Kick-off: robot vacuum cleaner with charging dock

Our customer supplies finished cleaners to a large appliance manufacturer, who sells them under his own name and reopens the price every year. He wants a slim robot for flats with hard floors and low carpet. Volume is 50,000 a year. Robot, dock and adapter together may cost us €60 ex works.

Size and mass
- It passes under furniture with 90 mm of clear height.
- The body stays within 360 mm in plan, bristles apart, and turns free beside furniture.
- Robot and dock weigh at most 3 kg without the adapter.

Cleaning
- 1.5 hours of usual cleaning per charge.
- Room for 0.3 kg of dust, in at least 0.4 litre. It must not tip back when full.
- At least 1,500 Pa of suction with the inlet closed.
- Dirt along skirting boards is picked up too.
- The user empties it, cleans the filter and clears hair from the cleaning head without tools.

Driving
- At least 0.25 m/s, and over 12 mm thresholds.
- It never drives down stairs.
- It notices furniture at no more than 4 N of push. A knock at full speed counts as 75 N on the nose.

Given parts
- Battery: the customer's service pack, 14.4 V, 2.6 Ah, 38 × 38 × 75 mm, 200 g, replaceable with a screwdriver.
- Adapter: 230 V to 19 V, 0.6 A, with a 5.5 × 2.1 mm barrel plug. A full charge takes at most 8 hours. Mains voltage stays in the adapter.
- The dock also holds the remote control, 42 × 16 mm in section.

Looks and safety
- Keys and cups put down on top must not scratch it.
- Household safety to IEC 60335-2-2.

Processes and suppliers are open. Show me which choices keep the price down, because we will be asked every year.

---

**1. What the rooms ask of it**
I allow 2.5 kg for the robot and 0.3 kg for dust: 2.8 × 9.81 = 27.5 N. With a rolling resistance of 0.2 on carpet, the wheels must push 5.5 N. The pack holds 14.4 × 2.6 = 37.4 Wh, so 1.5 hours allow 25 W. I budget 22 W for usual cleaning.

**2. Round, with a flat top**
A square front at the full 360 mm would swing its corners at √(180² + 180²) = 255 mm and catch on furniture. A disc of 320 mm turns nearly within its own outline. A laser turret would map rooms better, but its 20 mm or so on a 78 mm body make 98 mm, and it costs more than any other sensor here. A gyroscope and wheel counters steer instead. The price is drift, and with it some missed patches.

**3. Bin behind, battery ahead**
The 38 mm pack stacked on a 56 mm bin would already make 94 mm, so they lie one behind the other. The bin fills the rear, 226 mm wide, and draws out backward. The pack sits 61 mm ahead of the centre as a counterweight. The axle is 8 mm behind the centre, to keep the centre of mass ahead of it with a full bin.

**4. Wheels on trailing arms**
A vertical slide would carry motor and loom up and down with the wheel. On a swing arm the motor lies on the pivot, so its loom only twists. The arm is 55 mm long and swings 30°: 55 × (sin 37° − sin 7°) = 26 mm of drop.
- Spring: 13 N × 26.4 / 54.6 mm = 6.3 N at each tyre. Two of these can't lift the body off the arms' upper stops, so the cleaning height stays fixed.
- Drive: a brushed 12 V motor with three spur stages, 4 × 4 × 3.58 = 57:1. At 85 rpm the 66 mm wheel runs 0.29 m/s, and the motor 4,870 rpm of its rated 5,600.
- Push: 2 × 0.12 N m / 0.033 m = 7.3 N rated, against 5.5 N needed. The peak of 0.55 N m gives 33 N, more than the robot weighs, so grip sets the limit.
- Bearing: 13.7 N a wheel, 6.6 mm beyond an 8 × 16 × 5 ball bearing with 16.4 mm to the second support, loads it with 13.7 × 23 / 16.4 = 19 N. That is little for this size.
- Case and lid are glass-filled nylon, to hold the gear centres. Acetal and nylon gears alternate.

**5. A fixed roller between the wheels**
A floating head follows uneven floors better, but needs a flexible air joint and more height. I fix the tunnel and set the roller just behind the axle. It is 40 mm across on an axis 19 mm high, so the floor bends its rubber blades by 1 mm. Its motor drives through 6.9:1 at 1,150 rpm; 0.04 N m gives 2 N at the blades, and 0.11 N m at the current limit gives 5.5 N.

The blades are only 140 mm long. Two side brushes sweep a 72 mm radius, 46 mm beyond the body, and bring in the dirt from the skirting. Each runs at 160 rpm through 37:1; 0.024 N m is 0.33 N at the tips. What carpet takes from roller and brushes has to be measured.

**6. Both air ports in one wall**
Air goes from roller to bin, up through mesh, foam and pleated filter, then by a duct to the fan. Inlet and outlet, each 76 mm wide, share the wall in front of the bin, so one foam gasket seals both. Pushing the bin home squeezes it from 8 to under 6 mm. The fan is a bought brushless blower, 18 W and 1,800 Pa sealed, because brushes wear fast at 18,000 rpm. All other motors are brushed, for the price.

**7. Touch, stairs and thresholds**
The bumper floats 4 mm on two light springs. V-shaped windows let it give way 2.8 mm sideways, and two long-lever microswitches feel it. In a hard knock a bead inside it meets the deck's edge, which takes the 75 N instead of the switches. Five infrared boards look ahead, and four sensors look down for stairs. Two ribs under the nose slope from about 19 down to 4 mm above the floor and lift nose and caster onto a threshold.

**8. A glass top**
Plastic scratches, so the top is toughened glass, 296 mm across and 2 mm thick, at 338 g. With 4 mm the product would reach 2.98 kg. Over 30 K the ABS cover grows 81 × 10⁻⁶ × 30 × 139 = 0.34 mm more than the glass at the bond, so a bead of soft silicone 0.6 mm deep holds it.

**9. Dock**
Two bronze springs touch nickel-plated pads under the nose. Level with the pads they would press with nothing, so they are bent 1.2 mm higher, and the robot pushes them down as it drives on. The model shows them pushed down. Of strip 0.5 mm thick and 14 mm wide, 55 mm long to the pad, each gives 3 × 110,000 × 0.146 / 55³ = 0.29 N/mm, or 0.35 N. Together they lift with 0.7 N, and the nose is lightest with a full bin. By estimate the empty robot's centre of mass lies 17 mm ahead of the axle, which leaves (2.5 × 17 − 0.3 × 95) × 9.81 / 121 = 1.1 N to hold them down. That is to be tested along with the balance. Contacts at the rear would have to share the wall with the bin. Three infrared lamps behind a baffle guide the robot home. A pocket of 45 × 19 mm takes the remote control. Only 19 V enters.

**10. Wires**
The main board lies partly over the battery, with sockets along its edges for short plug-in looms. Key and power switch have loops of spare lead, so the top cover can be laid aside. The bottom cover carries nothing electric.

**Making, at 50,000 a year**
- Injection moulding: ABS housings, bin, duct and dock; nylon and acetal cases and gears; dark, infrared-clear polycarbonate bumper window.
- Overmoulding: tyres, roller blades and brush arms, which saves gluing.
- Hard coating: key panel, top cover and bumper, which share the rim round the glass.
- Die cutting: foam seals, prefilter, flap, mesh, scraper and dock window.
- Stamping: pads and dock contacts. Cold heading: caster stem. Coiling: springs. Rubber moulding: bumper strip. Etching and assembly: eight circuit boards.
- Bought: motors, fan, bearings, switches, glass, filter, pins and screws.
- Shared pieces: one arm case fits both sides, and one pinion serves wheel and brush motors.

**Assembly and service**
1. Build arms, brush drives, roller unit, bumper, bin and dock separately.
2. Fit pads, stair sensors, caster, bumper switches and springs, brush drives and fan to the chassis.
3. Lower roller unit and duct 1.3 mm ahead of their place, push them back onto the foam and screw them down.
4. Lay in the arms, screw on their hoods, snap in the switches that sense a dropped wheel, and hook the springs.
5. Fit sensor boards and main board, and plug the looms.
6. Close with top cover, bumper, bin and bottom cover; then battery, door, roller guard and brushes.

A latch frees the bin, two thumb clips open its lid, and the filter tray lifts out. Two finger latches free the roller guard. Two screws open the battery door.

**Check against the brief**
- Height under 90 mm: met, 78.2 mm over the key.
- Plan within 360 mm: met, 325 mm over rubber strip and power switch. The nose lies 170 mm from the axle's middle, so the robot turns free beside furniture only with about 10 mm of room. The brief grants no such room, so this half is missed. The control program must therefore always turn the nose away from the furniture it meets, which draws the robot's side in by up to 8 mm and needs no room.
- Mass: met by estimate, 2.64 kg.
- 1.5 hours: 37.4 / 22 = 1.7 h if the budget holds, to be tested. With every drive at its rating (38 W) it is 1.0 h, so the usual load of each drive has to be worked out first, and the fan slowed if they and the electronics pass 25 W together. Below about 91% of its speed, though, it no longer gives 1,500 Pa.
- Dust: about 0.47 litre by estimate, to be measured. Balance with 0.3 kg: to be tested, since the margin is small. By the estimate under 9 the centre of mass is then 14 / 2.8 = 5 mm ahead of the axle. Before release it must be summed from the pieces, also for starts and thresholds; if it falls short, the axle moves further back.
- Suction: the fan gives 1,800 Pa; behind all the seals, to be tested.
- Skirting: reach is there, pick-up to be tested.
- No tools: met for bin, filter and roller. Side brushes need a screwdriver.
- Speed: met, 0.29 m/s. Thresholds and stairs: to be tested.
- Touch: about 2.7 N by estimate, to be tested. The 75 N knock: to be tested.
- Pack, adapter plug and remote control: met, with a pocket of at least 38.9 × 75.9 × 38.5 mm behind two screws, a 5.5 × 2.1 mm socket, and 45 × 19 mm for the remote control.
- Charging: 2.6 / 0.53 A = 4.9 h plus the tapering end, to be tested.
- Scratches: to be tested; the glass resists keys, but the key panel and the rim round the glass are plastic and would mark if left bare. Both get a clear hard coat, which adds an operation to the price.
- IEC 60335-2-2: to be tested.
- €60: not costed; suppliers' prices and assembly times have to be added up before tools are ordered. Brushed motors, no turret, shared pieces and overmoulding serve it.

Weak spots I accept: the roller can't follow hollows, and navigation drifts.

The turning rule isn't in the model that follows. It is software, but the miss stays open until the rule is written and tried, and the customer has said whether it will do.

design.py (build123d, millimetres) builds the pieces and their assembly, and ends with product, the parts list, where each made piece names the folder of its shop programs. Its other words: bodies: what moves as one, the first standing still; joins: how the copies of a body hold; joints: a tree, each at 0 in the pose drawn; stops: copies that meet at the end of a range; couples: gears, screws, belts and cables; followers: pushed along until they touch; rolls: how it runs on the floor; springs: their two ends; cables: drawn only; order: each copy with the way it comes from, and how far; show: about six seconds of the product at work; along: threaded on before the wire is fixed; beside: lies by the product; limbs: a latch, tab or flap that bends as part of its piece; yearly: how many are made in a year; spec: the ratings, loads, sizes and flows of such a product; drives: what moves each axis; tools: tool points with their payload. Part 1 of 4:

FILE: design.py
"""Slim round robot vacuum at its charging dock. x points forward, y to the left, z up; the origin is on the floor under the disc."""
import math

from build123d import *


# ---- Moulding and screws
WALL, THIN, DRAFT, CASE_DRAFT = 2, 1.6, 0.5, 1
SHUT_OFF = 3  # degrees of lean where the halves of a mould shut on each other
COVE, THIN_COVE, RIB_COVE = WALL / 2, THIN / 2, 0.5  # inside corners: half the wall, and a quarter at the root of a rib
PLAY, LEAD_IN = 0.2, 0.3  # between moulded pieces that move; chamfer of a hole
SCREW_D, PILOT, CLEAR, BOSS_D, PILOT_DEEP = 2.6, 2.1, 2.9, 6, 8  # thread-forming screws of the housing
SMALL_D, SMALL_PILOT, SMALL_CLEAR, SMALL_BOSS_D = 2.2, 1.75, 2.5, 4.6  # those of gear cases and boards
CUP_D, CUP_Z = 6, 15  # sunk screw seats in the underside
BOARD_T, BOARD_CORNER = 1.6, 2

# ---- Body
R, TOP, SKIRT, EDGE_R = 160, 76, 22, 3
FLOOR, REAR_FLOOR_R = 10, 146  # underside
FRONT_FLOOR_R, FRONT_RIM_R = 141, 144  # dish under the bumper
RAMP_X, RAMP_Z, RAMP_Y, RAMP_T = (130, 155), (4, 19.3), 7, 2.4  # two ribs lift the nose and the caster over a 15 mm step
DECK = SKIRT + WALL
GLASS_D, GLASS_T, GLASS_GAP = 296, 2, 0.5
GLASS_Z = TOP - GLASS_T
BOND_R, BOND_W, BOND_T = 139, 10, 0.6  # channel for the bead of neutral silicone that holds the glass and lets the cover grow under it
CEILING = GLASS_Z - 2.5
RIM_R = GLASS_D / 2 + GLASS_GAP
RIM_OUTER_R = RIM_R + 1.8
COVER_END, BUMPER_END = 4.5, 12
NOSE_R, NOSE_SKIRT_Z, NOSE_CHEEK_X, NOSE_STOP_X = 153, 62, 22, 154  # body behind the bumper
COVER_SCREWS, COVER_POST_Z = [(-75, 127), (31.5, 82.5), (121.5, 79)], 62
POST_CORE, PILLAR_D, PILLAR_BORE = 3.2, 10.6, 7  # hollow posts, with the screw's head inside
BOTTOM_SCREWS, FLOOR_POST = [(-52, 127), (21, 86), (100, 78)], (20, -12)
FLOOR_POST_L, GATE_ROOM_D, GATE_ROOM_DEEP = 11, 5, 0.8  # the post bears on the deck by two wings, beside a recess for its gate
FLOOR_DOWEL, FLOOR_DOWEL_D = (24, 0), 4.2  # with the pedestals of the charging pads it locates the bottom cover
COVER_RIBS = (-80, -30, 30, 80)
RIB_T, DECK_RIB_X, DECK_RIB_Y, DECK_RIB_Z = 1.4, (6, 88), (-66, -25, 0, 45), 16

# ---- Side grilles
GRILLE_ANGLE, GRILLE_Z, SLOT_H = 111.5, 49, 2
GRILLE_SLOTS = [(8, 100), (12, 93), (16, 81)]  # height from the middle, length
BAND_L, BAND_H, BAND_DEEP = 108, 11, 0.5
GRILLE_RIB_Y, OVAL_Y, OVAL_L, OVAL_H = 16, 45, 16, 9.5
ROCKER_L, ROCKER_W, ROCKER_RIM, ROCKER_DEEP = 15, 10.5, 1.5, 10.5  # KCD11 rocker switch on the left side
ROCKER_CUT_L, ROCKER_CUT_W, ROCKER_TILT = 13.5, 8.5, 11

# ---- Key panel
KEY_X = 84
BEZEL_L, BEZEL_W, RING_L, RING_W, KEY_L, KEY_W, KEY_TOP = 65, 43, 48, 24, 43, 19, 78.2
KEY_FLANGE_Z, KEY_LIFT = -1.7, 0.5  # from the glass's seat; the lift keeps tolerances from pressing the switch
KEY_BOARD_Z, KEY_BOARD_L, KEY_BOARD_W, KEY_SCREW_Y = 65.4, 40, 42, 16
TACT_W, TACT_H, TACT_BODY_H, TACT_TRAVEL = 6, 5, 3.5, 0.25

# ---- Bumper
BUMPER_TRAVEL, BUMPER_Z, LIP_R = 4, 21.7, 154.5
WINDOW_ANGLE, WINDOW_Z0, WINDOW_Z1, WINDOW_BEVEL = 75, 33, 60, 0.7
STRIP_ANGLE, STRIP_Z0, STRIP_Z1, STRIP_T = 78, 24, 30, 2
RETAINER_R, RETAINER_SCREW_R, RETAINER_ANGLES, RETAINER_PILOT = 148.5, 155.3, (6, 30, 56), 6
PEG_AT, PEG_D, PEG_FLARE = (74, 122), 4, 45  # two pegs in V windows centre the bumper, and let it give way up to this angle to either side
BUMPER_REST, BUMPER_BEAD_Y = (27, 145), 136
BUMPER_SPRING_Y, BUMPER_SPRING_Z, BUMPER_SPRING_X, BUMPER_SPRING_L, COIL_D = 30, 29.6, 138, 16, 6
SPIGOT_L, SPIGOT_W, SPIGOT_H = 5, 2.8, 4.6  # on the chassis, inside each bumper spring
BUMPER_SWITCH_R, BUMPER_SWITCH_ANGLE, BUMPER_LEVER_L = 146.8, 39.5, 22  # the switches face outward, and their long levers feel the bumper's wall

# ---- Infrared boards behind the bumper's window, each under a black shroud
SENSOR_R, SENSOR_ANGLES, SENSOR_Z, SENSOR_L, SENSOR_W, SENSOR_SOCKET = 144, (-54, -26, 0, 26, 54), 43, 14, 24, (-2.3, 7.6)
SENSOR_PEG_X, OPTO_X, LAMP_Y, PHOTO_Y, RECEIVER_X, RECEIVER_Y = -4, 4.9, 9.4, -1.2, 2.9, -7.7
SHROUD_T, SHROUD_FOOT, SHROUD_FRONT = 1.2, 1, 9
CHANNEL_W, CHANNEL_H = 2.6, 3
RECEIVER_ROOM, RECEIVER_SLIT = (6.7, 6, 7.4), 2.4  # the slit narrows the beacon receiver's view to about 20 degrees to each side

# ---- Microswitch 12.8 x 6.5 x 5.8 with lever
SWITCH_L, SWITCH_H, SWITCH_T, SWITCH_FOOT, SWITCH_PITCH, SWITCH_HOLE = 12.8, 6.5, 5.8, 1.5, 6.5, 2
LEVER_AT, LEVER_L, LEVER_W, LEVER_LIFT, LEVER_SWING, PLUNGER_X = (-5.4, 5.3), 10.8, 3.2, 12.5, 10.5, -1.5
SWITCH_HOOK_W, SWITCH_BARB = 4.8, 0.55
SWITCH_PRESSED, SWITCH_TIP, SWITCH_TAG_PITCH, SWITCH_TAG_L = 6.1, 4.8, 5.08, 3.5

# ---- Gear trains: a mesh is (module, driving teeth, driven teeth), its layer (from, to) over the motor's face
KNURL = 0.08  # how far a knurled shaft or pin bites into its hole
SHIFT, BACKLASH, PIN_D, PIN_SEAT, PIN_FOOT = 0.3, 0.1, 2, 1.98, 0.9
PIN_BOSS_D, PIN_BOSS_SUNK = 4.2, 1.2  # a pin's boss reaches this far into its compound gear
PIN_SLOT = 2.5  # length of a slotted seat, which takes up the scatter of two pins' distance
ARM_PIN_L, ROLLER_PIN_L, BRUSH_PIN_L = 16, 14, 12
ARM_MESHES, ARM_LAYERS, ARM_DEEP = [(0.5, 12, 48), (0.6, 12, 48), (0.8, 12, 43)], [(2.4, 5.4), (5.9, 9.2), (9.9, 14)], 14.6
BRUSH_MESHES, BRUSH_LAYERS, BRUSH_DEEP = [(0.5, 12, 40)] * 3, [(2.4, 4.9), (5.4, 7.9), (8.4, 10.9)], 12
ROLLER_MESHES, ROLLER_LAYERS, ROLLER_DEEP = [(0.5, 12, 40), (0.6, 13, 31), (0.6, 31, 27)], [(2.6, 6.4), (7, 11.4), (7, 11.4)], 12.4
PINION_OVER = 0.4  # a pinion is this much wider than its wheel
AXLE_D, AXLE_RACE, TUBE_D, TUBE_END, TUBE_SHOULDER = 8, 10.6, 20, -7.4, -6.4  # ball bearing 688, 8 x 16 x 5, of an output shaft
AXLE_CORE, HEX_AF, HEX_START, HEX_END = 5, 6.4, -7.8, -15.5

# ---- Can motors: diameter, length, shaft, shaft's length, boss, its height, screw pitch, thread
MOTOR_370 = (24.4, 30.8, 2, 7, 6, 1.2, 17, 2)
MOTOR_300 = (24.4, 12.3, 2, 7, 6, 1.2, 17, 2)
MOTOR_385 = (27.7, 37.8, 2.3, 12, 10, 2, 16, 2.5)
MOTOR_TAG_L, ENCODER_GAP, MAGNET_D, MAGNET_T = 3, 1.4, 10, 2.5

# ---- Drive wheels and their swing arms
AXLE_X = -8  # behind the middle, so that a full bin leaves the centre of mass ahead of it
WHEEL_D, WHEEL_W, TRACK, HUB_D, TREADS, TREAD_DEEP = 66, 18, 220, 57, 20, 1.5
WHEEL_GAP, ARM_SLOPE, ARM_DROP, ARM_NOSE_R, ARM_END_R = 1.5, 7, 30, 15, 20.5
ARM_SCREWS = [(-11.8, 0), (40, 16.4), (40, -16.4)]
SLEEVE_L, JOURNAL_R, JOURNAL_L, TRUNNION_D = 21, 14, 2.8, 6
LUG_L, LUG_W, LUG_T, LUG_LEAN = 27, 5.6, 3, 12
WELL_X0, WELL_X1, WELL_OUTER_X1, WELL_Y0, WELL_Y1, WELL_WALL = AXLE_X - 35, AXLE_X + 70, AXLE_X + 61.5, 99.3, 139.3, 2.2
DECK_SLOT_X, FLOOR_SLOT_X, ARM_SLOT_X = AXLE_X + 42, (AXLE_X - 32, AXLE_X + 48.5), AXLE_X + 59  # openings for tyre and arm
HOOD_ROOF, HOOD_T, HOOD_SCREWS = 55, 1.8, [(WELL_X0 - 6, 108), (WELL_X1 + 2, 92.5), (AXLE_X, 145.5)]
HOOD_DOWELS, DOWEL_D, DOWEL_H = [(AXLE_X - 16, WELL_Y1 + 4.7), (WELL_X1 + 4.7, 108)], 2, 3
ARM_SPRING_D, ARM_SPRING_X, EYE_W, EYE_BAR = 5, AXLE_X - 31, 2.4, 2.2

# ---- Side brushes
BRUSH_AT, BRUSH_R, BRUSH_ARMS, BRUSH_TURN = (90, 99), 72, 3, 6
BRUSH_HUB_D, BRUSH_Z0, BRUSH_Z1, BRUSH_ARM_R, BRUSH_ARM_T, TUFT_ROOT_R, TUFT_Z = 18, 3, 9.3, 30, 4.2, 20, 5.5
TUFT_TIP_W, TUFT_STRANDS = 10, 5
TUFT_PRESS, TUFT_TIP_T = 0.1, 1.2  # the tips press on the floor, which bends them 2 mm up from their free droop
BRUSH_CASE_R, BRUSH_CASE_TURN, BRUSH_SCREWS = 13.2, 102, [(-16.8, 0), (16, 16.8), (16, -16.8)]
BRUSH_SHAFT_D, BRUSH_SPIGOT, BRUSH_PEG, BRUSH_PEG_Z, BRUSH_SEAT = 6.4, 3, 4.4, 6.2, 4.9

# ---- Main roller
ROLLER_X, ROLLER_D, BLADE_L, BLADES, BLADE_T, BLADE_TWIST = -30, 40, 140, 4, 1.6, 40
BLADE_PRESS = 1  # the floor bends each blade back by this much as it passes
CORE_D, CORE_END, SLEEVE_T = 20, -73.2, 1.5
ROLLER_PEG, PEG_GRIP, PEG_PLAY = 5.4, 3, 0.5  # short and loose, so that the roller can be swung out
BEARING_BORE, BEARING_RACE, BEARING_D, BEARING_W = 5, 8.5, 16, 5  # ball bearing 625
TUNNEL_R, TUNNEL_Y, ROLLER_CASE_Y, ROLLER_CASE_SLOPE = 21, 76.5, 79, 30
ROLLER_CASE_RADII, ROLLER_LID_SCREWS = (15, 11.2), [(-11.5, 0), (34.5, 9.6), (34.5, -9.6)]
ROLLER_MOUNT_R, ROLLER_MOUNT_ANGLES, MOUNT_PILOT = 25.5, (80, 115), 7
TUNNEL_SCREWS, TUNNEL_EAR_T = [(-1.5, 22), (-1.5, -30), (-15, -86), (-49.3, -85.5), (-49.3, 85.5)], 2.8
SEAL_PASS = 1.3  # roller unit and duct are lowered this far ahead of their place, then pushed back onto the port seal
ROLLER_BAY_Y0, ROLLER_BAY_Y1, CAP_LUG_W, CAP_FACE = -81.5, 96.9, 10, -75.9
GUARD_Z, GUARD_X, GUARD_MOUTH_X, GUARD_TILT = 5.7, (-53.6, -5.1), (-50, -12.5), 14
CATCH_X, CATCH_Y, CATCH_W, CATCH_T, CATCH_TOP, BARB = 1, 46, 10, 1.4, 21, 0.8  # two finger latches at the guard's front
TOE_Y, TOE_W, TOE_L, SILL_Z = 86, 8, 1.6, 13  # two toes at its back lie on sills of the bottom cover
STOP_Y, STOP_L, STOP_LEAD = 80, 5, 0.6  # two fins bear on the front edge of the bay, so that the toes stay on their sills
SKID_Y, SKID_END = 8.5, 10  # a skid on each side of a latch keeps thresholds off its tab
SCRAPER_T, SCRAPER_Z = 1.5, 0.5

# ---- Air path
PORT_W, THROAT_Z, OUTLET_Z = 76, (30, 42), (52, 62)
GASKET_T, GASKET_RIM, PORT_SEAL_T, PORT_SEAL_RIM = 8, 5, 3, 8
FAN_AT, FAN_D, FAN_Z0, FAN_Z1, FAN_POD_D, FAN_POD_Z, FAN_EYE_D = (38, -45), 62, 27, 47, 34, 14, 28
FAN_EAR_R, FAN_EAR_ANGLES, FAN_EAR_Z, FAN_SPOUT_W, FAN_SPOUT_L = 35.5, (140, 320), 33, 19, 35
SEAL_BORE, SEAL_D, SEAL_T = 36, 48, 4.5
DUCT_R, DUCT_NECK_X, DUCT_SCREWS = 24, -40, [(68, -20), (72, -62), (0, -64), (10, 10)]  # the screws stand all round the fan's seal
DUCT_EAR_L, DUCT_GUSSET_H = 18, 5.5

# ---- Dust bin
BIN_W, BIN_LOWER_W, BIN_SEAM, BIN_TOP = 226, 203, 49, 66
BIN_FRONT, BAY_X, BAY_Y, BAY_WALL, BIN_DRAW = -62.5, -57, 113.8, 2.2, 220
NOTCH_X, NOTCH_W = -143, 56.6
LATCH_WINDOW_W, LATCH_WINDOW_Z, LATCH_Z, LEDGE_H = 44, (33, 60.5), 39, 2.5
LATCH_TRAVEL, HOOK_Y, HOOK_W, HOOK_TOP, HOOK_RAMP = 4, 6, 3, 69.3, (-150.5, -155.3)
LATCH_SPRING_X, LATCH_SHELF, LATCH_R = -153.5, 25, 157.5
HINGE_X, KNUCKLE_R, KNUCKLE_Y, KNUCKLE_L, LID_SWING = BIN_FRONT + 2.8, 2.6, 95, 6.9, 198
TAPE_W, TAPE_T, TAPE_GAP = 6, 3, 2.2  # foam tape round the tray and round the filter, and the gap that it fills
TAPE_LEAD, TAPE_LEAD_DEEP = 1.05, 1.5  # its lead-in at the rims of bin and lid
CLIP_X, CLIP_W, CLIP_GAP, CLIP_END, CLIP_EYE, CLIP_EYE_Z, CLIP_BARB, CLIP_SWING = -90, 14, 1.8, 40, 8.6, (43.5, 48), 0.7, 3.2  # the lid's two thumb clips
RECESS_L, RECESS_DEEP = 17, 4  # they lie in recesses of the bin's sides
GRIP_AT, GRIP_L, GRIP_TOP = (-97, 86), 30, 61  # two fins to lift the filter tray by
FLAP_W, FLAP_T, FLAP_Z, FLAP_SWING = 80, 0.5, (28.5, 45.8), 70
TRAY_Z, TRAY_T, TRAY_RIB_Y, FILTER_X, FILTER_L, FILTER_W, FILTER_Z = BIN_SEAM - TAPE_W / 2, 1.8, 75, -108, 100, 48, 37.8
MESH_T, PREFILTER_T, PLEAT_H, PLEATS = 0.5, 3, 14, 14

# ---- Caster, battery, pads, cliff sensors, main board
CASTER_X, CASTER_TRAIL, CASTER_D, CASTER_W, CASTER_PIN, CASTER_PIN_L = 110, 5, 18, 14, 3, 18
CASTER_THROAT, CASTER_SLIT = 2.7, 7.5  # the roller's pin snaps out of the fork's slit cheeks for cleaning
BELL_D, BELL_Z0, BELL_Z1, CASTER_HUB_D, CASTER_HUB_Z, CASTER_BOSS_Z = 36.6, 11.5, 21.4, 8.6, 27, 38
STEM_D, STEM_HEAD_D, STEM_HEAD_H, STEM_TOP, CLIP_GROOVE, CLIP_T = 4, 7, 1.2, 40.5, 3.2, 0.6  # groove for DIN 6799 3.2
BATTERY_AT, BATTERY_L, BATTERY_W, BATTERY_ROOM, DOOR_SCREW_X = (61, 28.5), 75, 38, 0.7, 27.5  # four 18650 cells
BATTERY_HATCH_AT, BATTERY_HATCH = (54, 29), (22, 30)  # through it, fingers reach the pack's plug from the pocket
PAD_AT, PAD_W, PAD_T, PAD_LEG_W, PAD_TAB = (107, 37.5), 18, 0.5, 5, 2.5
PEDESTAL_L, PEDESTAL_W = 22.6, 21  # each pad sits on a hollow pedestal of the chassis
CLIFF_L, CLIFF_W, CLIFF_LENS, CLIFF_HOLDER_Z = 20, 9, (6, 16), 15
CLIFF_FRONT_R, CLIFF_FRONT_ANGLE, CLIFF_SIDE_AT = 132, 13, (60, 109)
BOARD_X, BOARD_Z, BOARD_L, BOARD_W, BOARD_SCREWS = 97, 56.5, 66, 116, [(75, 44), (124, 26)]
SOCKETS = {  # on the main board: the edge that each faces, and its place along x or y
    "fan": ("rear", -19), "key": ("rear", -7), "roller": ("rear", 6), "power switch": ("rear", 17), "battery": ("rear", BATTERY_HATCH_AT[1]),
    "sensors": ("front", 0), "charge": ("front", 16.5), "left bumper": ("front", 35), "right bumper": ("front", -45),
    "front left cliff": ("front", -16.5), "front right cliff": ("front", -35),
    **{f"{edge} {job}": (edge, x) for edge in ("left", "right") for job, x in (("wheel", -22), ("cliff", -8), ("brush", 1.5))}}
PLUG_PEG_D, PLUG_PEG_IN = 3, 4.7  # hole for the peg of the battery's socket, Molex Micro-Fit 43650
LOOM_HOLES, LOOM_HOLE_D = [(131, 12), (69, 78)], 9  # each passes the three-pin plug of one cliff sensor

# ---- Dock
DOCK_R, DOCK_TURN, DOCK_L, DOCK_W, DOCK_H, DOCK_EDGE_R = 183.5, 4.5, 146, 41, 87, 1.5
DOCK_BULGE_L, DOCK_BULGE, DOCK_GROOVE_Y, DOCK_GROOVE_D = 86, 2.5, 47, 7
DOCK_POCKET_L, DOCK_POCKET_W, DOCK_POCKET_Z = 45, 19, 52
DOCK_WINDOW_L, DOCK_WINDOW_Z, DOCK_WINDOW_LAP, DOCK_WINDOW_T = 100, (37, 84), 3, 1
DOCK_FOOT, DOCK_BASE, DOCK_SCREW_Y, DOCK_POST_Z = 1, 3.5, 54, 74
TONGUE_X, TONGUE_Y0, TONGUE_Y1 = -90, 24, 52
DOCK_FEET = [(16, 38), (-80, 38)]
CONTACT_W, CONTACT_T, CONTACT_BEND_R, CONTACT_SLOPE, CONTACT_SCREW_X = 14, 0.5, 2, 25, -8
CONTACT_FOOT, CONTACT_HOLE_X, CONTACT_CROWN, CONTACT_TAIL = 3.7, 6, 12, 14
CONTACT_PRESS = 1.2  # the docked robot pushes each contact down by this much, against about 0.35 N
DOCK_BOARD_X, DOCK_BOARD_Z, DOCK_BOARD_L, DOCK_BOARD_W = 8, 40, 19, 52
DOCK_BOARD_SCREW, DOCK_SOCKET_X = (5, 21.5), -4.5  # from the board's middle
BEAM_PITCH, BEAM_TURN, BEAM_SLIT = 10, 15, 2  # the beacon's three lamps; the outer two are turned outward
BAFFLE_X, BAFFLE_T, BAFFLE_TOP = (-17.6, -2), 2.2, 49
JACK_Y, JACK_Z, JACK_D = 33, 24, 8  # socket for a 5.5 x 2.1 barrel plug
ADAPTER_AT, ADAPTER_TURN, ADAPTER_SIZE, ADAPTER_RELIEF = (235, 6), 80, (26, 36, 60), 22
PRONG_Z, PRONG_REACH, PRONG_D, PRONG_PITCH = 26, 36, 4, 18.6  # Europlug CEE 7/16


# ---- Worked out from the sizes above
def polar(r, angle, about=(0, 0)):
    return about[0] + r * math.cos(math.radians(angle)), about[1] + r * math.sin(math.radians(angle))


def both(places):
    """Each place on the left, and its twin on the right."""
    return [(x, side * y) for x, y in places for side in (1, -1)]


def centres(meshes):
    """The axes of a straight gear train, from the motor's."""
    return [sum(m * (a + b) / 2 for m, a, b in meshes[:k]) for k in range(len(meshes) + 1)]


def ratio(meshes):
    return math.prod(b / a for _, a, b in meshes)


def lean(height, angle=DRAFT):
    """How far the draft moves a wall over this height."""
    return height * math.tan(math.radians(angle))


SIDES = {"left": 1, "right": -1}
ARM_AXES, BRUSH_AXES, ROLLER_AXES = centres(ARM_MESHES), centres(BRUSH_MESHES), centres(ROLLER_MESHES)
PIVOT_X, PIVOT_Z = polar(ARM_AXES[-1], ARM_SLOPE, (AXLE_X, WHEEL_D / 2))
ARM_Y = TRACK / 2 + WHEEL_W / 2 + WHEEL_GAP
LUG_Y = ARM_Y + ARM_DEEP + LUG_T / 2
LUG_X, LUG_Z = polar(LUG_L, 90 - LUG_LEAN, (PIVOT_X, PIVOT_Z))
HOOD_TOP = HOOD_ROOF + HOOD_T
AXLE_END = HEX_END + 0.6  # the hub bears on the axle's shoulder, and clears the gate on its end
ARM_SPRING_L = LUG_X - ARM_SPRING_X - LUG_W
BRUSH_CASE_Z = DECK + THIN + BRUSH_DEEP
BRUSH_MOTOR_AT = polar(-BRUSH_AXES[-1], BRUSH_CASE_TURN, BRUSH_AT)
ROLLER_Z = ROLLER_D / 2 - BLADE_PRESS
ROLLER_MOTOR_X, ROLLER_MOTOR_Z = polar(ROLLER_AXES[-1], ROLLER_CASE_SLOPE, (ROLLER_X, ROLLER_Z))
ROLLER_MOUNTS = [polar(ROLLER_MOUNT_R, a, (ROLLER_X, ROLLER_Z)) for a in ROLLER_MOUNT_ANGLES]
TUNNEL_X0, TUNNEL_X1 = ROLLER_X - TUNNEL_R - WALL, ROLLER_X + TUNNEL_R + WALL
ROLLER_BAY_X1 = TUNNEL_X1 + 0.3
SILL_X, BAY_TOP = BAY_X + WALL - 0.2, BIN_TOP + 0.5
CLIP_Y = BIN_W / 2 - RECESS_DEEP + CLIP_GAP
BUMPER_FLOAT = polar(BUMPER_TRAVEL, PEG_FLARE)[1]
FAN_EARS = [polar(FAN_EAR_R, a, FAN_AT) for a in FAN_EAR_ANGLES]
DUCT_Z = OUTLET_Z[0] - WALL
BATTERY_ROOF = FLOOR + WALL + BATTERY_W + 0.5
DOOR_SCREWS = [(BATTERY_AT[0] + side * DOOR_SCREW_X, BATTERY_AT[1]) for side in (1, -1)]
RETAINER_SCREWS = both([polar(RETAINER_SCREW_R, a) for a in RETAINER_ANGLES])
SENSOR_POSTS = [polar(SENSOR_R, a) for a in SENSOR_ANGLES]
MAT_W, MAT_L = (size + 2 * (TAPE_GAP - THIN_COVE - PLAY) for size in (FILTER_W, FILTER_L))  # mesh and prefilter lie on the flat of the tray's floor
WINDOW_X = polar(R, WINDOW_ANGLE)[0]
BAND_R = R - lean(GRILLE_Z - SKIRT) - BAND_DEEP
DOCK_PANE = (DOCK_WINDOW_L - 2 * PLAY, DOCK_WINDOW_Z[1] - DOCK_WINDOW_Z[0] - 2 * PLAY)
DOCK_BACK = DOCK_W / 2 + DOCK_BULGE
DOCK_REBATE_X = -DOCK_W / 2 + lean(DOCK_WINDOW_Z[0] - DOCK_BASE) + DOCK_WINDOW_T
JACK_X = DOCK_BACK - lean(JACK_Z - DOCK_BASE - JACK_D)
CONTACT_Z = DOCK_BASE + CONTACT_FOOT
DOCK_BOARD_SCREWS = [(DOCK_BOARD_X + x, y) for x, y in both([DOCK_BOARD_SCREW])]


def lug_back(z):
    """Where the rear edge of an arm's lug stands at height z when the wheel has dropped."""
    tilt = math.radians(ARM_DROP - LUG_LEAN)
    return PIVOT_X - LUG_W / 2 / math.cos(tilt) - (z - PIVOT_Z) * math.tan(tilt)


DROP_SWITCH_AT = (lug_back(HOOD_TOP + (SWITCH_T + LEVER_W) / 2) - SWITCH_PRESSED, LUG_Y - SWITCH_TIP)

# Frames of the sub-assemblies: z runs from a motor's face into its gear case, x along the train.
ACROSS, LENGTHWISE = Plane.YZ, Plane.XZ
DOCK = Rot(0, 0, DOCK_TURN) * Pos(DOCK_R, 0, 0)
ADAPTER_TILT = math.degrees(math.atan2(PRONG_Z - PRONG_D / 2, PRONG_REACH))
ADAPTER = Pos(*ADAPTER_AT, 0) * Rot(0, 0, ADAPTER_TURN) * Rot(0, ADAPTER_TILT, 0) * Pos(-ADAPTER_SIZE[0] / 2, 0, 0)
CLIFFS = [*(Rot(0, 0, s * CLIFF_FRONT_ANGLE) * Pos(CLIFF_FRONT_R, 0, 0) for s in (1, -1)), *(Pos(x, y, 0) for x, y in both([CLIFF_SIDE_AT]))]


def train_frame(x, y, z, slope, side):
    along = polar(-1, slope)
    return Plane((x, y, z), x_dir=(along[0], 0, along[1]), z_dir=(0, side, 0)).location


def arm_frame(side):
    return train_frame(PIVOT_X, side * ARM_Y, PIVOT_Z, ARM_SLOPE, side)


ROLLER_FRAME = train_frame(ROLLER_MOTOR_X, ROLLER_CASE_Y, ROLLER_MOTOR_Z, ROLLER_CASE_SLOPE, 1)


def brush_frame(side):
    along = polar(1, BRUSH_CASE_TURN)
    return Plane((BRUSH_MOTOR_AT[0], side * BRUSH_MOTOR_AT[1], BRUSH_CASE_Z), x_dir=(along[0], side * along[1], 0), z_dir=(0, 0, -1)).location


def switch_frame(at, z, side):
    """A microswitch that lies on height z, with its lever forward and the lever's tip outboard."""
    return Plane((at[0], side * at[1], z + SWITCH_T * (side > 0)), x_dir=(0, side, 0), z_dir=(0, 0, -side)).location


def socket_place(name):
    """The mouth of a socket on the main board, and the way that it faces."""
    edge, at = SOCKETS[name]
    return {"front": (BOARD_L / 2, at, 0), "left": (at, BOARD_W / 2, 90), "rear": (-BOARD_L / 2, at, 180), "right": (at, -BOARD_W / 2, 270)}[edge]


def spot(frame, x=0, y=0, z=0):
    return tuple((frame * Pos(x, y, z)).position)


BRUSH_POSTS = [spot(brush_frame(side), x, y)[:2] for side in (1, -1) for x, y in BRUSH_SCREWS]
ROLLER_EARS = [spot(ROLLER_FRAME.inverse(), x, ROLLER_CASE_Y, z)[:2] for x, z in ROLLER_MOUNTS]


# ---- Sketches
def rect(x0, x1, y0, y1, r=0):
    with BuildSketch() as sketch:
        with Locations(((x0 + x1) / 2, (y0 + y1) / 2)):
            Rectangle(abs(x1 - x0), abs(y1 - y0))
        if r:
            fillet(sketch.vertices(), r)
    return sketch.faces()


def centred(length, width, at=(0, 0), r=0):
    return rect(at[0] - length / 2, at[0] + length / 2, at[1] - width / 2, at[1] + width / 2, r)


def discs(d, places=((0, 0),)):
    with BuildSketch() as sketch:
        with Locations(*places):
            Circle(d / 2)
    return sketch.faces()


def oval(length, width, at=(0, 0), turn=0):
    with BuildSketch() as sketch:
        with Locations(at):
            SlotOverall(length, width, rotation=turn)
    return sketch.faces()


def hexagon(across_flats):
    with BuildSketch() as sketch:
        RegularPolygon(across_flats / 2, 6, major_radius=False)
    return sketch.faces()


def outline(*points):
    """A polygon; a third number rounds that corner."""
    with BuildSketch() as sketch:
        with BuildLine():
            Polyline(*[p[:2] for p in points], close=True)
        make_face()
        for x, y, r in (p for p in points if any(p[2:])):
            fillet(sketch.vertices().sort_by_distance((x, y, 0))[0], r)
    return sketch.faces()


def belt(*circles):
    """The outline that a belt would take round these (x, y, radius), given anticlockwise."""
    ways = [math.degrees(math.atan2(b[1] - a[1], b[0] - a[0]) - math.acos((a[2] - b[2]) / math.dist(a[:2], b[:2]))) for a, b in zip(circles, circles[1:] + circles[:1])]
    with BuildSketch() as sketch:
        with BuildLine():
            for k, circle in enumerate(circles):
                start, sweep, after = ways[k - 1], (ways[k] - ways[k - 1]) % 360, circles[(k + 1) % len(circles)]
                ThreePointArc(*[polar(circle[2], start + sweep * t, circle) for t in (0, 0.5, 1)])
                Line(polar(circle[2], ways[k], circle), polar(after[2], ways[k], after))
        make_face()
    return sketch.faces()


def merged(faces, less=()):
    with BuildSketch() as sketch:
        add(faces)
        if less:
            add(less, mode=Mode.SUBTRACT)
    return sketch.faces()


def eased(faces, r):
    """The outline with its outer corners rounded."""
    with BuildSketch() as sketch:
        add(faces)
        offset(amount=-r, kind=Kind.INTERSECTION)
        offset(amount=r)
    return sketch.faces()


def coved(faces, r):
    """The outlines as one, with its inside corners rounded."""
    with BuildSketch() as sketch:
        add(faces)
        given = [corner.center() for face in faces for corner in face.vertices()]
        fillet([corner for corner in sketch.vertices() if corner.center() not in given], r)
    return sketch.faces()


def teeth(module, count, shift, turn=0):
    """Involute spur teeth of 20 degrees; one of them points along x."""
    pitch, angle = module * count / 2, math.radians(20)
    base, root, tip = pitch * math.cos(angle), pitch + module * (shift - 1.25), pitch + module * min(shift + 1, 1.15)
    involute = lambda r: math.tan(a := math.acos(min(base / r, 1))) - a
    half = lambda r: math.degrees((math.pi * module / 2 + 2 * shift * module * math.tan(angle) - BACKLASH / 2) / (2 * pitch) + involute(pitch) - involute(r))
    low = base if base > root + 0.1 else root
    flank = [low, low + 0.4 * (tip - low), tip]
    edges = []
    for k in range(count):
        a, following = turn + k * 360 / count, turn + (k + 1) * 360 / count
        rise, fall = [polar(r, a - half(r)) for r in flank], [polar(r, a + half(r)) for r in flank[::-1]]
        gap = [fall[-1], *([polar(root, a + half(low)), polar(root, following - half(low))] if low > root else []), polar(low, following - half(low))]
        edges += [Edge.make_three_point_arc(*rise), Edge.make_line(rise[-1], fall[0]), Edge.make_three_point_arc(*fall), *(Edge.make_line(p, q) for p, q in zip(gap, gap[1:]))]
    return [Face(Wire(edges))]


# ---- Features
def drafted(sketch, start, end, plane=Plane.XY, angle=DRAFT):
    """The sketch at start, extruded to end with draft, so that it narrows on the way."""
    prisms = [Solid.extrude(face, (0, 0, end - start)) for face in sketch]
    return [plane.offset(start).location * prism.draft(prism.faces() - prism.faces().filter_by(Plane.XY), Plane.XY, math.copysign(angle, end - start)) for prism in prisms]


def straight(sketch, start, end, plane=Plane.XY):
    return [plane.offset(start).location * Solid.extrude(face, (0, 0, end - start)) for face in sketch]


def turned(*profile):
    """The profile (radius, height), revolved about z."""
    return Solid.revolve(LENGTHWISE.location * outline(*profile)[0], 360, Axis.Z).rotate(Axis.Z, 180)


def pad(sketch, start, end, plane=Plane.XY, angle=DRAFT):
    add(drafted(sketch, start, end, plane, angle))


def rounded(solids, level, r, plane=Plane.XY):
    """The solids, with their edges at this level rounded."""
    return [solid.fillet(r, [edge for edge in solid.edges() if abs(plane.to_local_coords(edge @ 0.5).Z - level) < 0.01]) for solid in solids]


def pocket(sketch, mouth, bottom, plane=Plane.XY, angle=DRAFT, r=0):
    rooms = drafted(sketch, mouth, bottom, plane, angle)
    add(rounded(rooms, bottom, r, plane) if r else rooms, mode=Mode.SUBTRACT)


def plate(sketch, start, end, plane=Plane.XY):
    add(straight(sketch, start, end, plane))


def pierce(sketch, start, end, plane=Plane.XY):
    add(straight(sketch, start, end, plane), mode=Mode.SUBTRACT)


def leaning(root, tip, y, width, start, end):
    """A blank for a hook and the window under it: the usual draft at x = root, and the lean of a shut-off on its other three sides."""
    more = tip - root
    flanks = drafted(rect(root - more, tip, y - width / 2, y + width / 2), start, end, angle=SHUT_OFF)[0]
    return flanks & drafted(rect(root, tip + more, y - width, y + width), start, end)[0]


def cove(piece, level, r, plane=Plane.XY):
    """Rounds the inside corners between the floors at this level and the walls that stand on them."""
    corners = []
    for floor in (face for face in piece.faces().filter_by(plane) if abs(plane.to_local_coords(face.center()).Z - level) < 0.01):
        rim, upward = set(floor.edges()), floor.normal_at()
        for wall in (face for face in piece.faces() if (face.center() - floor.center()).dot(upward) > 0.1):
            corners += [edge for edge in wall.edges() if edge in rim and wall.normal_at(edge @ 0.5).dot(upward) < 0.9]
    fillet(corners, r)


def lead_in(d, places, mouth, inward):
    """Chamfers the mouths of holes that run up (1) or down (-1) from there."""
    pocket(discs(d + 2 * LEAD_IN, places), mouth, mouth + inward * 1.5 * LEAD_IN, angle=45)


def dowels(d, places, root, tip):
    """Locating pegs with chamfered tips."""
    neck = tip - math.copysign(2 * LEAD_IN, tip - root)
    plate(discs(d, places), root, neck)
    pad(discs(d, places), neck, tip, angle=35)


def bearing_seat(x, mouth, bottom):
    """A seat for a ball bearing; six crush ribs take up its scatter."""
    ribs = [Rot(0, 0, 30 + 60 * k) * f for k in range(6) for f in rect(BEARING_D / 2 - 1, BEARING_D, -0.8, 0.8)]
    pocket([Pos(x, 0) * f for f in merged(discs(BEARING_D + 0.5), merged(ribs, discs(BEARING_D - 0.03)))], mouth, bottom)


def trimmed(solids, within):
    """What lies of these solids inside another."""
    return [part for solid in solids for part in (solid & within).solids()]


def bosses(places, root, tip, d=BOSS_D, pilot=PILOT, deep=PILOT_DEEP):
    """Screw bosses with their pilot holes."""
    pad(discs(d, places), root, tip)
    pocket(discs(pilot, places), tip, tip - math.copysign(deep, tip - root))


def posts(places, root, tip, pilot=PILOT):
    """Tall bosses on a floor whose underside is at root, cored out from below."""
    bosses(places, root + 1, tip, BOSS_D + 0.6, pilot)
    pocket(discs(POST_CORE, places), root, tip - PILOT_DEEP - 1.2)


def pillars(places, root, tip):
    """Hollow posts; a screw goes up inside each and bears under its top."""
    pad(discs(PILLAR_D, places), root + 1, tip)
    pocket(discs(PILLAR_BORE, places), root, tip - WALL)
    pierce(discs(CLEAR, places), tip - WALL, tip)


def cups(places):
    """Sunk screw seats in the underside."""
    pad(discs(CUP_D + 2 * THIN, places), FLOOR + 1, CUP_Z)
    pocket(discs(CUP_D, places), FLOOR, CUP_Z - WALL)
    pierce(discs(CLEAR, places), FLOOR, CUP_Z)


def hook_place(at, side, turn=0):
    """Its origin is beside the inboard end of a microswitch, and its x points at the switch."""
    return Rot(0, 0, turn) * Pos(at[0] + SWITCH_H / 2 - SWITCH_FOOT, side * (at[1] - SWITCH_L / 2 - 0.1)) * Rot(0, 0, 90 * side)


def hook_window(at, side, floor, z, turn=0):
    """The room under a hook's barb, which opens through the wall below."""
    return hook_place(at, side, turn) * leaning(0, 2, 0, SWITCH_HOOK_W, floor, z + SWITCH_T + 0.1)


def switch_seat(at, side, floor, z, turn=0):
    """Two pegs locate a microswitch on height z, and a hook snaps over its end."""
    top = z + SWITCH_T
    hook = outline((-1.1, z), (SWITCH_BARB, z), (SWITCH_BARB, top + 0.4), (-0.3, top + 1.8), (-1, top + 1.8))
    add(hook_place(at, side, turn) * (straight(hook, -SWITCH_HOOK_W, SWITCH_HOOK_W, LENGTHWISE)[0] & leaning(-2, 2, 0, SWITCH_HOOK_W, floor, top + 2)))
    add(hook_window(at, side, floor, z, turn), mode=Mode.SUBTRACT)
    plate([Rot(0, 0, turn) * f for f in discs(SWITCH_HOLE - 0.05, [(at[0], side * at[1] + way * SWITCH_PITCH / 2) for way in (1, -1)])], z, z + 4.5)


# ---- Top cover and key panel
def side_wall(inset, top, r):
    """The round body with its draft, so far inside the outer face."""
    return turned((0, SKIRT), (R - inset, SKIRT), (R - inset - lean(top - SKIRT), top, r), (0, top))


def behind(x):
    return drafted(rect(-2 * R, x, -2 * R, 2 * R), SKIRT, TOP + 1)[0]


def nose(inset):
    """The step that the bumper slides over."""
    return trimmed(drafted(discs(2 * (NOSE_R - inset)), SKIRT, CEILING - inset), straight(rect(0, 2 * R, -2 * R, 2 * R), 0, TOP)[0])


def cover_skin():
    with BuildPart() as skin:
        add(trimmed([side_wall(0, TOP, EDGE_R)], behind(COVER_END)))
        add(nose(0))
        pad(discs(2 * RIM_OUTER_R), CEILING - 1, TOP)
    return skin.part


def cover_room():
    return turned((0, SKIRT), (R - WALL, SKIRT), (R - WALL - lean(GLASS_Z - SKIRT), GLASS_Z, 1.2), (RIM_OUTER_R + 0.2, GLASS_Z), (RIM_OUTER_R, CEILING), (0, CEILING))


def cover_openings():
    """The room for the deck, the opening behind the bumper and the mouth of the bin bay; the mould parts along their edges."""
    return (drafted(discs(2 * (R - WALL - 0.1)), SKIRT, DECK + PLAY, angle=SHUT_OFF) + drafted(rect(NOSE_CHEEK_X, 2 * R, -2 * R, 2 * R), SKIRT, NOSE_SKIRT_Z, angle=SHUT_OFF)
            + drafted(rect(-2 * R, BAY_X, -BAY_Y - 0.1, BAY_Y + 0.1), SKIRT, BAY_TOP))


def on_grille(along):
    """The place on the left wall that lies so far behind the grille's middle."""
    return polar(R, GRILLE_ANGLE + math.degrees(math.asin(along / R)))


def grille_oval(length, height, up=0, along=0):
    """An oval of the grille as seen square from the side, the way that its slide draws."""
    x0, x1 = (on_grille(along + end * length / 2)[0] for end in (1, -1))
    return oval(x1 - x0, height, ((x0 + x1) / 2, GRILLE_Z + up))


def make_top_cover():
    inner, outer, floor = BOND_R - BOND_W / 2, BOND_R + BOND_W / 2, GLASS_Z - BOND_T
    channel = turned((inner, GLASS_Z), (inner + BOND_T, floor), (outer - BOND_T, floor), (outer, GLASS_Z))
    with BuildPart() as cover:
        add(cover_skin())
        add(trimmed([cover_room()], behind(COVER_END - WALL)), mode=Mode.SUBTRACT)
        add(nose(WALL), mode=Mode.SUBTRACT)
        pierce(discs(2 * (RIM_R - 0.3)), CEILING - WALL, CEILING)
        for opening in cover_openings():
            add(opening, mode=Mode.SUBTRACT)
        pierce(discs(2 * RIM_R), GLASS_Z, TOP)  # seat of the glass
        add(channel, mode=Mode.SUBTRACT)
        pierce(oval(RING_L - 1, RING_W - 1, (KEY_X, 0)), CEILING, GLASS_Z)
        slots = [slot for up, length in GRILLE_SLOTS for way in (1, -1) for slot in grille_oval(length, SLOT_H, way * up)]
        for side in SIDES.values():
            through = (-side * BAY_Y, -side * R, LENGTHWISE)
            pierce(slots, *through)
            ribs = [rib for x, y in map(on_grille, (-GRILLE_RIB_Y, GRILLE_RIB_Y)) for rib in rect(x - 1, x + 1, side * (y - 5), side * R)]
            add(trimmed(drafted(ribs, GLASS_Z + 0.5, DECK + 4), side_wall(1, TOP - 1, 2)))
            add(straight(grille_oval(BAND_L, BAND_H), *through)[0] - side_wall(BAND_DEEP, TOP, 1), mode=Mode.SUBTRACT)
            add(straight(grille_oval(OVAL_L, OVAL_H, along=OVAL_Y), *through)[0] - side_wall(2 * BAND_DEEP, TOP, 1), mode=Mode.SUBTRACT)
        x0, x1 = on_grille(ROCKER_CUT_L / 2)[0], on_grille(-ROCKER_CUT_L / 2)[0] + 0.7  # the slide's slant takes 0.7 more
        pierce(rect(x0, x1, GRILLE_Z - ROCKER_CUT_W / 2, GRILLE_Z + ROCKER_CUT_W / 2), -BAY_Y, -R, LENGTHWISE)  # power switch
        bosses(both(COVER_SCREWS), CEILING + 1, COVER_POST_Z, deep=CEILING - COVER_POST_Z)
        bosses(both([(KEY_X, KEY_SCREW_Y)]), CEILING + 1, KEY_BOARD_Z + BOARD_T, SMALL_BOSS_D, SMALL_PILOT, 6)
        pad([rib for y in COVER_RIBS for rib in rect(-120, BIN_FRONT, y - RIB_T / 2, y + RIB_T / 2)], CEILING + 1, BIN_TOP + PLAY)  # they keep the bin's lid down
    return cover.part


def make_glass():
    with BuildPart() as glass:
        plate(discs(GLASS_D), 0, GLASS_T)
        pierce(oval(BEZEL_L + 2 * GLASS_GAP, BEZEL_W + 2 * GLASS_GAP, (KEY_X, 0)), 0, GLASS_T)
        chamfer(glass.edges().group_by(Axis.Z)[-1], 0.3)
    return glass.part


def make_bezel():
    with BuildPart() as bezel:
        plate(oval(BEZEL_L, BEZEL_W), 0, GLASS_T)
        chamfer(bezel.edges().group_by(Axis.Z)[-1], 0.4)
        pierce(oval(RING_L + 0.1, RING_W + 0.1), 0, GLASS_T)
        pocket(centred(GATE_ROOM_D, RING_W + 2 * GATE_ROOM_DEEP), 0, GLASS_T - GATE_ROOM_DEEP)  # room for the ring's gate, either way round
    return bezel.part


def make_key_ring():
    with BuildPart() as ring:
        pad(oval(RING_L, RING_W), 0, KEY_TOP - GLASS_Z)
        fillet(ring.edges().group_by(Axis.Z)[-1], 1.5)
        pocket(oval(KEY_L + 0.1, KEY_W + 0.1), 0, KEY_TOP - GLASS_Z)
    return ring.part


def make_key():
    high, stem = KEY_TOP - GLASS_Z, KEY_BOARD_Z + BOARD_T + TACT_H - GLASS_Z
    with BuildPart() as key:
        pad(oval(KEY_L - 2 * PLAY, KEY_W - 2 * PLAY), -KEY_LIFT, high)
        fillet(key.edges().group_by(Axis.Z)[-1], 0.4)
        plate(oval(RING_L - 2, RING_W - 2), KEY_FLANGE_Z, -KEY_LIFT)  # flange under the ring
        cove(key, -KEY_LIFT, RIB_COVE)
        pocket(oval(KEY_L - 2 * THIN, KEY_W - 2 * THIN), KEY_FLANGE_Z, high - THIN, r=THIN_COVE)
        pad(merged(centred(6, 1.1) + centred(1.1, 6)), high - 1, stem)
    return key.part


# ---- Bumper
def window_seat(grow=0.0):
    """The bevelled band that the infrared window fills."""
    band = turned((R - WALL - grow, WINDOW_Z0 + WINDOW_BEVEL * (1 + grow / WALL)), (R + grow, WINDOW_Z0 - WINDOW_BEVEL * grow / WALL), (R + grow, WINDOW_Z1 + WINDOW_BEVEL * grow / WALL), (R - WALL - grow, WINDOW_Z1 - WINDOW_BEVEL * (1 + grow / WALL)))
    return trimmed([band], straight(rect(WINDOW_X, 2 * R, -2 * R, 2 * R), 0, TOP)[0])


def make_bumper():
    shell = turned((R - WALL, BUMPER_Z), (R, BUMPER_Z), (R, TOP - 0.9, EDGE_R), (LIP_R, TOP), (LIP_R, TOP - 1.8), (R - WALL, TOP - 3.2, 1))
    inside = straight(discs(2 * R - WALL), BUMPER_Z, TOP)[0]
    seat = BUMPER_SPRING_X + BUMPER_SPRING_L
    with BuildPart() as bumper:
        add(trimmed([shell], straight(rect(BUMPER_END, 2 * R, -2 * R, 2 * R), 0, TOP + 1)[0]))
        add(window_seat(0.5), mode=Mode.SUBTRACT)
        for x, y in RETAINER_SCREWS:
            add(trimmed(drafted(rect(y - SMALL_D, y + SMALL_D, BUMPER_Z - 1, BUMPER_Z + 7.5), x + 12, x - SMALL_D, ACROSS), inside))
        pocket(discs(SMALL_PILOT, RETAINER_SCREWS), BUMPER_Z, BUMPER_Z + RETAINER_PILOT)
        bead = trimmed(drafted(rect(-BUMPER_BEAD_Y, BUMPER_BEAD_Y, SKIRT, DECK + 1), R, R / 3, ACROSS), inside)[0]
        add(bead - straight(discs(2 * (NOSE_R + BUMPER_TRAVEL)), 0, TOP)[0])  # this bead meets the deck's edge in a knock from any side
        for side in SIDES.values():
            y = side * BUMPER_SPRING_Y
            add(trimmed(drafted(rect(y - 5, y + 5, DECK, DECK + WALL), R, BUMPER_SPRING_X + 2 * BUMPER_TRAVEL, ACROSS), inside))  # it rides on the deck, and ends the travel
            add(trimmed(drafted(rect(side * BUMPER_REST[1], side * R, DECK, DECK + WALL), R / 2, BUMPER_REST[0], ACROSS), inside))  # its ends ride on the deck too
            add(trimmed(drafted(centred(THIN, 6, (y, NOSE_SKIRT_Z + 4)), R, NOSE_STOP_X, ACROSS), inside))  # it meets the top cover there
            add(trimmed(straight(discs(COIL_D + 0.4, [(y, BUMPER_SPRING_Z)]), seat, R, ACROSS), inside))
            pad(discs(COIL_D - 1.1, [(y, BUMPER_SPRING_Z)]), seat, seat - SPIGOT_L, ACROSS, angle=17)  # this cone finds the spring as the bumper slides on
    return bumper.part


def make_bumper_window():
    with BuildPart() as window:
        add(window_seat())
    return window.part


def make_bumper_strip():
    with BuildPart() as strip:
        with BuildSketch(LENGTHWISE.rotated((0, 0, -STRIP_ANGLE))):
            add(outline((R, STRIP_Z0), (R + STRIP_T, STRIP_Z0 + 0.6), (R + STRIP_T, STRIP_Z1 - 0.6), (R, STRIP_Z1)))
        revolve(axis=Axis.Z, revolution_arc=2 * STRIP_ANGLE)
    return strip.part


def make_bumper_retainer():
    ring = turned((RETAINER_R, BUMPER_Z - WALL), (R - 2, BUMPER_Z - WALL), (R - 0.3, BUMPER_Z - 0.6), (R - 0.3, BUMPER_Z), (RETAINER_R, BUMPER_Z))
    clear = ARM_Y + ARM_DEEP + THIN + BUMPER_FLOAT + 1
    with BuildPart() as retainer:
        add(trimmed([ring], straight(rect(BUMPER_END, 2 * R, -2 * R, 2 * R), 0, TOP)[0]))
        pierce(rect(0, ARM_SLOT_X + BUMPER_TRAVEL, -clear, clear, 3), 0, TOP)  # the arms swing past here
        plate([f for x, y in both([PEG_AT]) for f in belt((x, y, PEG_D - 0.5), (*polar(RETAINER_R + 4, math.degrees(math.atan2(y, x))), PEG_D - 0.5))], BUMPER_Z - WALL, BUMPER_Z)
        pierce(discs(SMALL_CLEAR, RETAINER_SCREWS), 0, TOP)
        dowels(PEG_D, both([PEG_AT]), BUMPER_Z, DECK + 1)
    return retainer.part


def shroud_blocks():
    """The outside of a sensor shroud: a box over the beacon receiver, and the wall that ties them."""
    long, wide, high = RECEIVER_ROOM
    box = rect(SHROUD_FRONT - long - 2 * SHROUD_T, SHROUD_FRONT, RECEIVER_Y - wide / 2 - SHROUD_T, RECEIVER_Y + wide / 2 + SHROUD_T)
    tubes = [f for y in (PHOTO_Y, LAMP_Y) for f in rect(OPTO_X - 1 - SHROUD_T, SHROUD_FRONT, y - CHANNEL_W / 2 - SHROUD_T, y + CHANNEL_W / 2 + SHROUD_T)]
    with BuildPart() as blocks:
        pad(box, 0, high + SHROUD_T)
        pad(merged(tubes + rect(SHROUD_FRONT - SHROUD_T, SHROUD_FRONT, RECEIVER_Y, LAMP_Y)), 0, CHANNEL_H + SHROUD_T)
    return blocks.part


def shroud_openings():
    """The receiver's slit and the channels of phototransistor and lamp; each has its width at half its height."""
    high = RECEIVER_ROOM[2] - 1
    slit = centred(4, RECEIVER_SLIT + lean(high, SHUT_OFF), (SHROUD_FRONT, RECEIVER_Y))
    half = (CHANNEL_W + lean(CHANNEL_H, SHUT_OFF)) / 2
    channels = [f for y in (PHOTO_Y, LAMP_Y) for f in rect(OPTO_X - 1, SHROUD_FRONT + 1, y - half, y + half)]
    return drafted(slit, 0, high, angle=SHUT_OFF) + drafted(channels, 0, CHANNEL_H, angle=SHUT_OFF)

def make_sensor_shroud():
    long, wide, high = RECEIVER_ROOM
    with BuildPart() as shroud:
        add(shroud_blocks())
        plate(merged(oval(5 - SENSOR_PEG_X, 5, (SENSOR_PEG_X / 2, 0)) + rect(0, OPTO_X - 1, RECEIVER_Y + wide / 2, PHOTO_Y + CHANNEL_W / 2 + 1)), 0, SHROUD_FOOT)
        pocket(centred(long, wide, (SHROUD_FRONT - SHROUD_T - long / 2, RECEIVER_Y)), 0, high)
        add(shroud_openings(), mode=Mode.SUBTRACT)
        pierce(discs(SMALL_CLEAR, [(0, 0), (SENSOR_PEG_X, 0)]), 0, SHROUD_FOOT)
    return shroud.part


# ---- Dust bin
def bin_skin(inset=0.0):
    """The round back of the bin, widest at the lid's seam."""
    r = R - inset
    return turned((0, FLOOR + inset), (REAR_FLOOR_R - 0.4 * inset, FLOOR + inset), (r - 0.3, SKIRT - 0.5 + 0.4 * inset), (r, BIN_SEAM), (r - 0.2, BIN_TOP - inset), (0, BIN_TOP - inset))


def recesses(inset):
    """The hollows in the bin's sides where the lid's clips lie, with flanks at 45 degrees."""
    half, y, flank = RECESS_L / 2 + inset * math.tan(math.pi / 8), BIN_W / 2 - RECESS_DEEP - inset, 2 * RECESS_DEEP
    return [f for s in (1, -1) for f in outline((CLIP_X - s * half, s * y), (CLIP_X + s * half, s * y), (CLIP_X + s * (half + flank), s * (y + flank)), (CLIP_X - s * (half + flank), s * (y + flank)))]


def bin_plan(width, inset=0.0):
    return merged(rect(-2 * R, BIN_FRONT - inset, inset - width / 2, width / 2 - inset, 4 - inset), recesses(inset))


def notch_plan(grow=0.0):
    return rect(-2 * R, NOTCH_X + grow, -NOTCH_W / 2 - grow, NOTCH_W / 2 + grow)


def bin_tubs(inset=0.0):
    """The bin is two tubs in one: the wide one rides on the rails, and the narrow one hangs between them."""
    for width, floor in ((BIN_W, SKIRT + 0.05), (BIN_LOWER_W, FLOOR)):
        with BuildPart() as tub:
            pad(bin_plan(width, inset), BIN_SEAM, floor + inset)
            add(bin_skin(inset), mode=Mode.INTERSECT)
            pocket(notch_plan(inset), FLOOR, BIN_SEAM)
        yield tub.part


def bin_room():
    wide, narrow = (tub.fillet(COVE, [edge for edge in tub.edges() if (edge @ 0.5).Z < BIN_SEAM - COVE and not edge.is_interior]) for tub in bin_tubs(WALL))
    return wide + narrow


def bin_cap(inset=0.0):
    with BuildPart() as cap:
        pad(bin_plan(BIN_W, inset), BIN_SEAM, BIN_TOP - inset)
        add(bin_skin(inset), mode=Mode.INTERSECT)
        pocket(notch_plan(inset + 0.2), BIN_TOP, BIN_SEAM)
    return cap.part


def seam_plan(inset, r=0):
    """The bin's outline at the lid's seam; r rounds its corners."""
    with BuildSketch() as plan:
        add(rect(-2 * R, BIN_FRONT - inset, inset - BIN_W / 2, BIN_W / 2 - inset, max(4 - inset, 1.5 * COVE)))
        Circle(R - inset, mode=Mode.INTERSECT)
        add(notch_plan(inset - 0.15) + recesses(inset), mode=Mode.SUBTRACT)
        if r:
            fillet([corner for corner in plan.vertices() if corner.X < BIN_FRONT - 10], r)
    return plan.faces()


def knuckles(y, way, bore):
    """A pair of hinge knuckles on the bin's front, below (-1) or above (1) the seam."""
    root = [(BIN_FRONT - 1, BIN_SEAM), (HINGE_X, BIN_SEAM), (HINGE_X + 1.6, BIN_SEAM + way * 2), (BIN_FRONT - 1, BIN_SEAM + way * 7)]
    eye = merged(discs(2 * KNUCKLE_R, [(HINGE_X, BIN_SEAM)]) + outline(*root), discs(bore, [(HINGE_X, BIN_SEAM)]))
    for side in SIDES.values():
        plate(eye, side * y, side * (y + KNUCKLE_L), LENGTHWISE)


def make_bin():
    with BuildPart() as body:
        add(list(bin_tubs()))
        add(bin_room(), mode=Mode.SUBTRACT)
        pocket(seam_plan(WALL - TAPE_LEAD), BIN_SEAM, BIN_SEAM - TAPE_LEAD_DEEP - 0.2, angle=35)  # lead-in for the tray's seal
        ribs = [rib for y in (-TRAY_RIB_Y, TRAY_RIB_Y) for x0, x1 in ((BIN_FRONT - 8, BIN_FRONT - 1), (-R, -131)) for rib in rect(x0, x1, y - 0.9, y + 0.9)]
        add(trimmed(drafted(ribs, FLOOR + 1, TRAY_Z), bin_skin(1)))  # they carry the filter tray
        fillet(body.edges(Select.NEW).filter_by(lambda edge: edge.center().Z < TRAY_Z - PLAY), RIB_COVE)
        pierce(rect(-PORT_W / 2, PORT_W / 2, *THROAT_Z, 2), BIN_FRONT - 4, BIN_FRONT, ACROSS)
        knuckles(KNUCKLE_Y, -1, PIN_D - KNURL)
        root, tip, low, high = BIN_W / 2 - RECESS_DEEP - 0.5, CLIP_Y + CLIP_BARB, CLIP_EYE_Z[0] + 0.05, CLIP_EYE_Z[1] - 1
        for s in SIDES.values():  # barbs for the lid's clips
            barb = outline((s * root, low), (s * tip, low), (s * tip, low + 0.6), (s * (CLIP_Y - 0.5), high - 0.3), (s * root, high))
            plate(barb, CLIP_X - CLIP_EYE / 2 + 0.6, CLIP_X + CLIP_EYE / 2 - 0.6, ACROSS)
    return body.part


def clip_blank(side):
    """A thumb clip above the seam, before the gap between it and the lid's wall is cut."""
    flanks = drafted(rect(CLIP_X - CLIP_W / 2, CLIP_X + CLIP_W / 2, -R, R), BIN_SEAM, BIN_TOP, angle=SHUT_OFF)[0]
    return flanks & drafted(rect(-R, 0, side * (BIN_W / 2 - RECESS_DEEP - 0.8), side * (CLIP_Y + THIN)), BIN_SEAM, BIN_TOP)[0]


def thumb_clip(side):
    """It hangs from the lid's top and snaps over a barb of the bin; 3 N at its end free it."""
    x0, x1 = CLIP_X - CLIP_W / 2, CLIP_X + CLIP_W / 2
    with BuildPart() as clip:
        add(clip_blank(side))
        pocket(rect(x0 - 1, x1 + 1, side * (CLIP_Y - CLIP_GAP + 0.05), side * CLIP_Y), BIN_SEAM, BIN_TOP - WALL, r=RIB_COVE)
        pad(rect(x0, x1, side * CLIP_Y, side * (CLIP_Y + THIN)), BIN_SEAM, CLIP_END)
        pierce(rect(CLIP_X - CLIP_EYE / 2, CLIP_X + CLIP_EYE / 2, *CLIP_EYE_Z), 0, -side * R, LENGTHWISE)
    return clip.part


def make_bin_lid():
    with BuildPart() as lid:
        add(bin_cap())
        add(bin_cap(WALL), mode=Mode.SUBTRACT)
        cove(lid, BIN_TOP - WALL, COVE)
        pocket(seam_plan(WALL - TAPE_LEAD), BIN_SEAM, BIN_SEAM + TAPE_LEAD_DEEP + 0.2, angle=35)  # lead-in for the tray's seal
        pierce(rect(-PORT_W / 2, PORT_W / 2, *OUTLET_Z, 2), BIN_FRONT - 4, BIN_FRONT, ACROSS)
        for side in SIDES.values():  # ribs that hold the filter and its tray down
            pad(centred(FILTER_W, 1.3, (FILTER_X, side * (FILTER_L / 2 - 1))), BIN_TOP - 1, FILTER_Z + MESH_T + PREFILTER_T + PLEAT_H)
            pad(centred(FILTER_W, 1.3, (FILTER_X + 8, side * TRAY_RIB_Y)), BIN_TOP - 1, TRAY_Z + TRAY_T + PLAY)
        cove(lid, BIN_TOP - WALL, RIB_COVE)
        knuckles(KNUCKLE_Y + KNUCKLE_L + PLAY, 1, PIN_D + PLAY)
        add([thumb_clip(side) for side in SIDES.values()])
    return lid.part


def latch_block():
    """What fills the notch in the back of the bin."""
    with BuildPart() as block:
        pad(rect(0.5 - NOTCH_W / 2, NOTCH_W / 2 - 0.5, FLOOR - 1, BIN_TOP), NOTCH_X + 1, -R - 1, ACROSS)
        add(bin_skin(), mode=Mode.INTERSECT)
        add(drafted(notch_plan(), FLOOR, BIN_TOP), mode=Mode.INTERSECT)
    return block.part


def hook_way():
    """The slot in the top of the latch housing, through which the hooks rise."""
    half = HOOK_Y + HOOK_W + lean(NOTCH_X + R, SHUT_OFF)
    return drafted(rect(-half, half, BIN_TOP - WALL - 1.5, BIN_TOP + 1.5), NOTCH_X + 1, 2.4 - R, ACROSS, SHUT_OFF)[0]
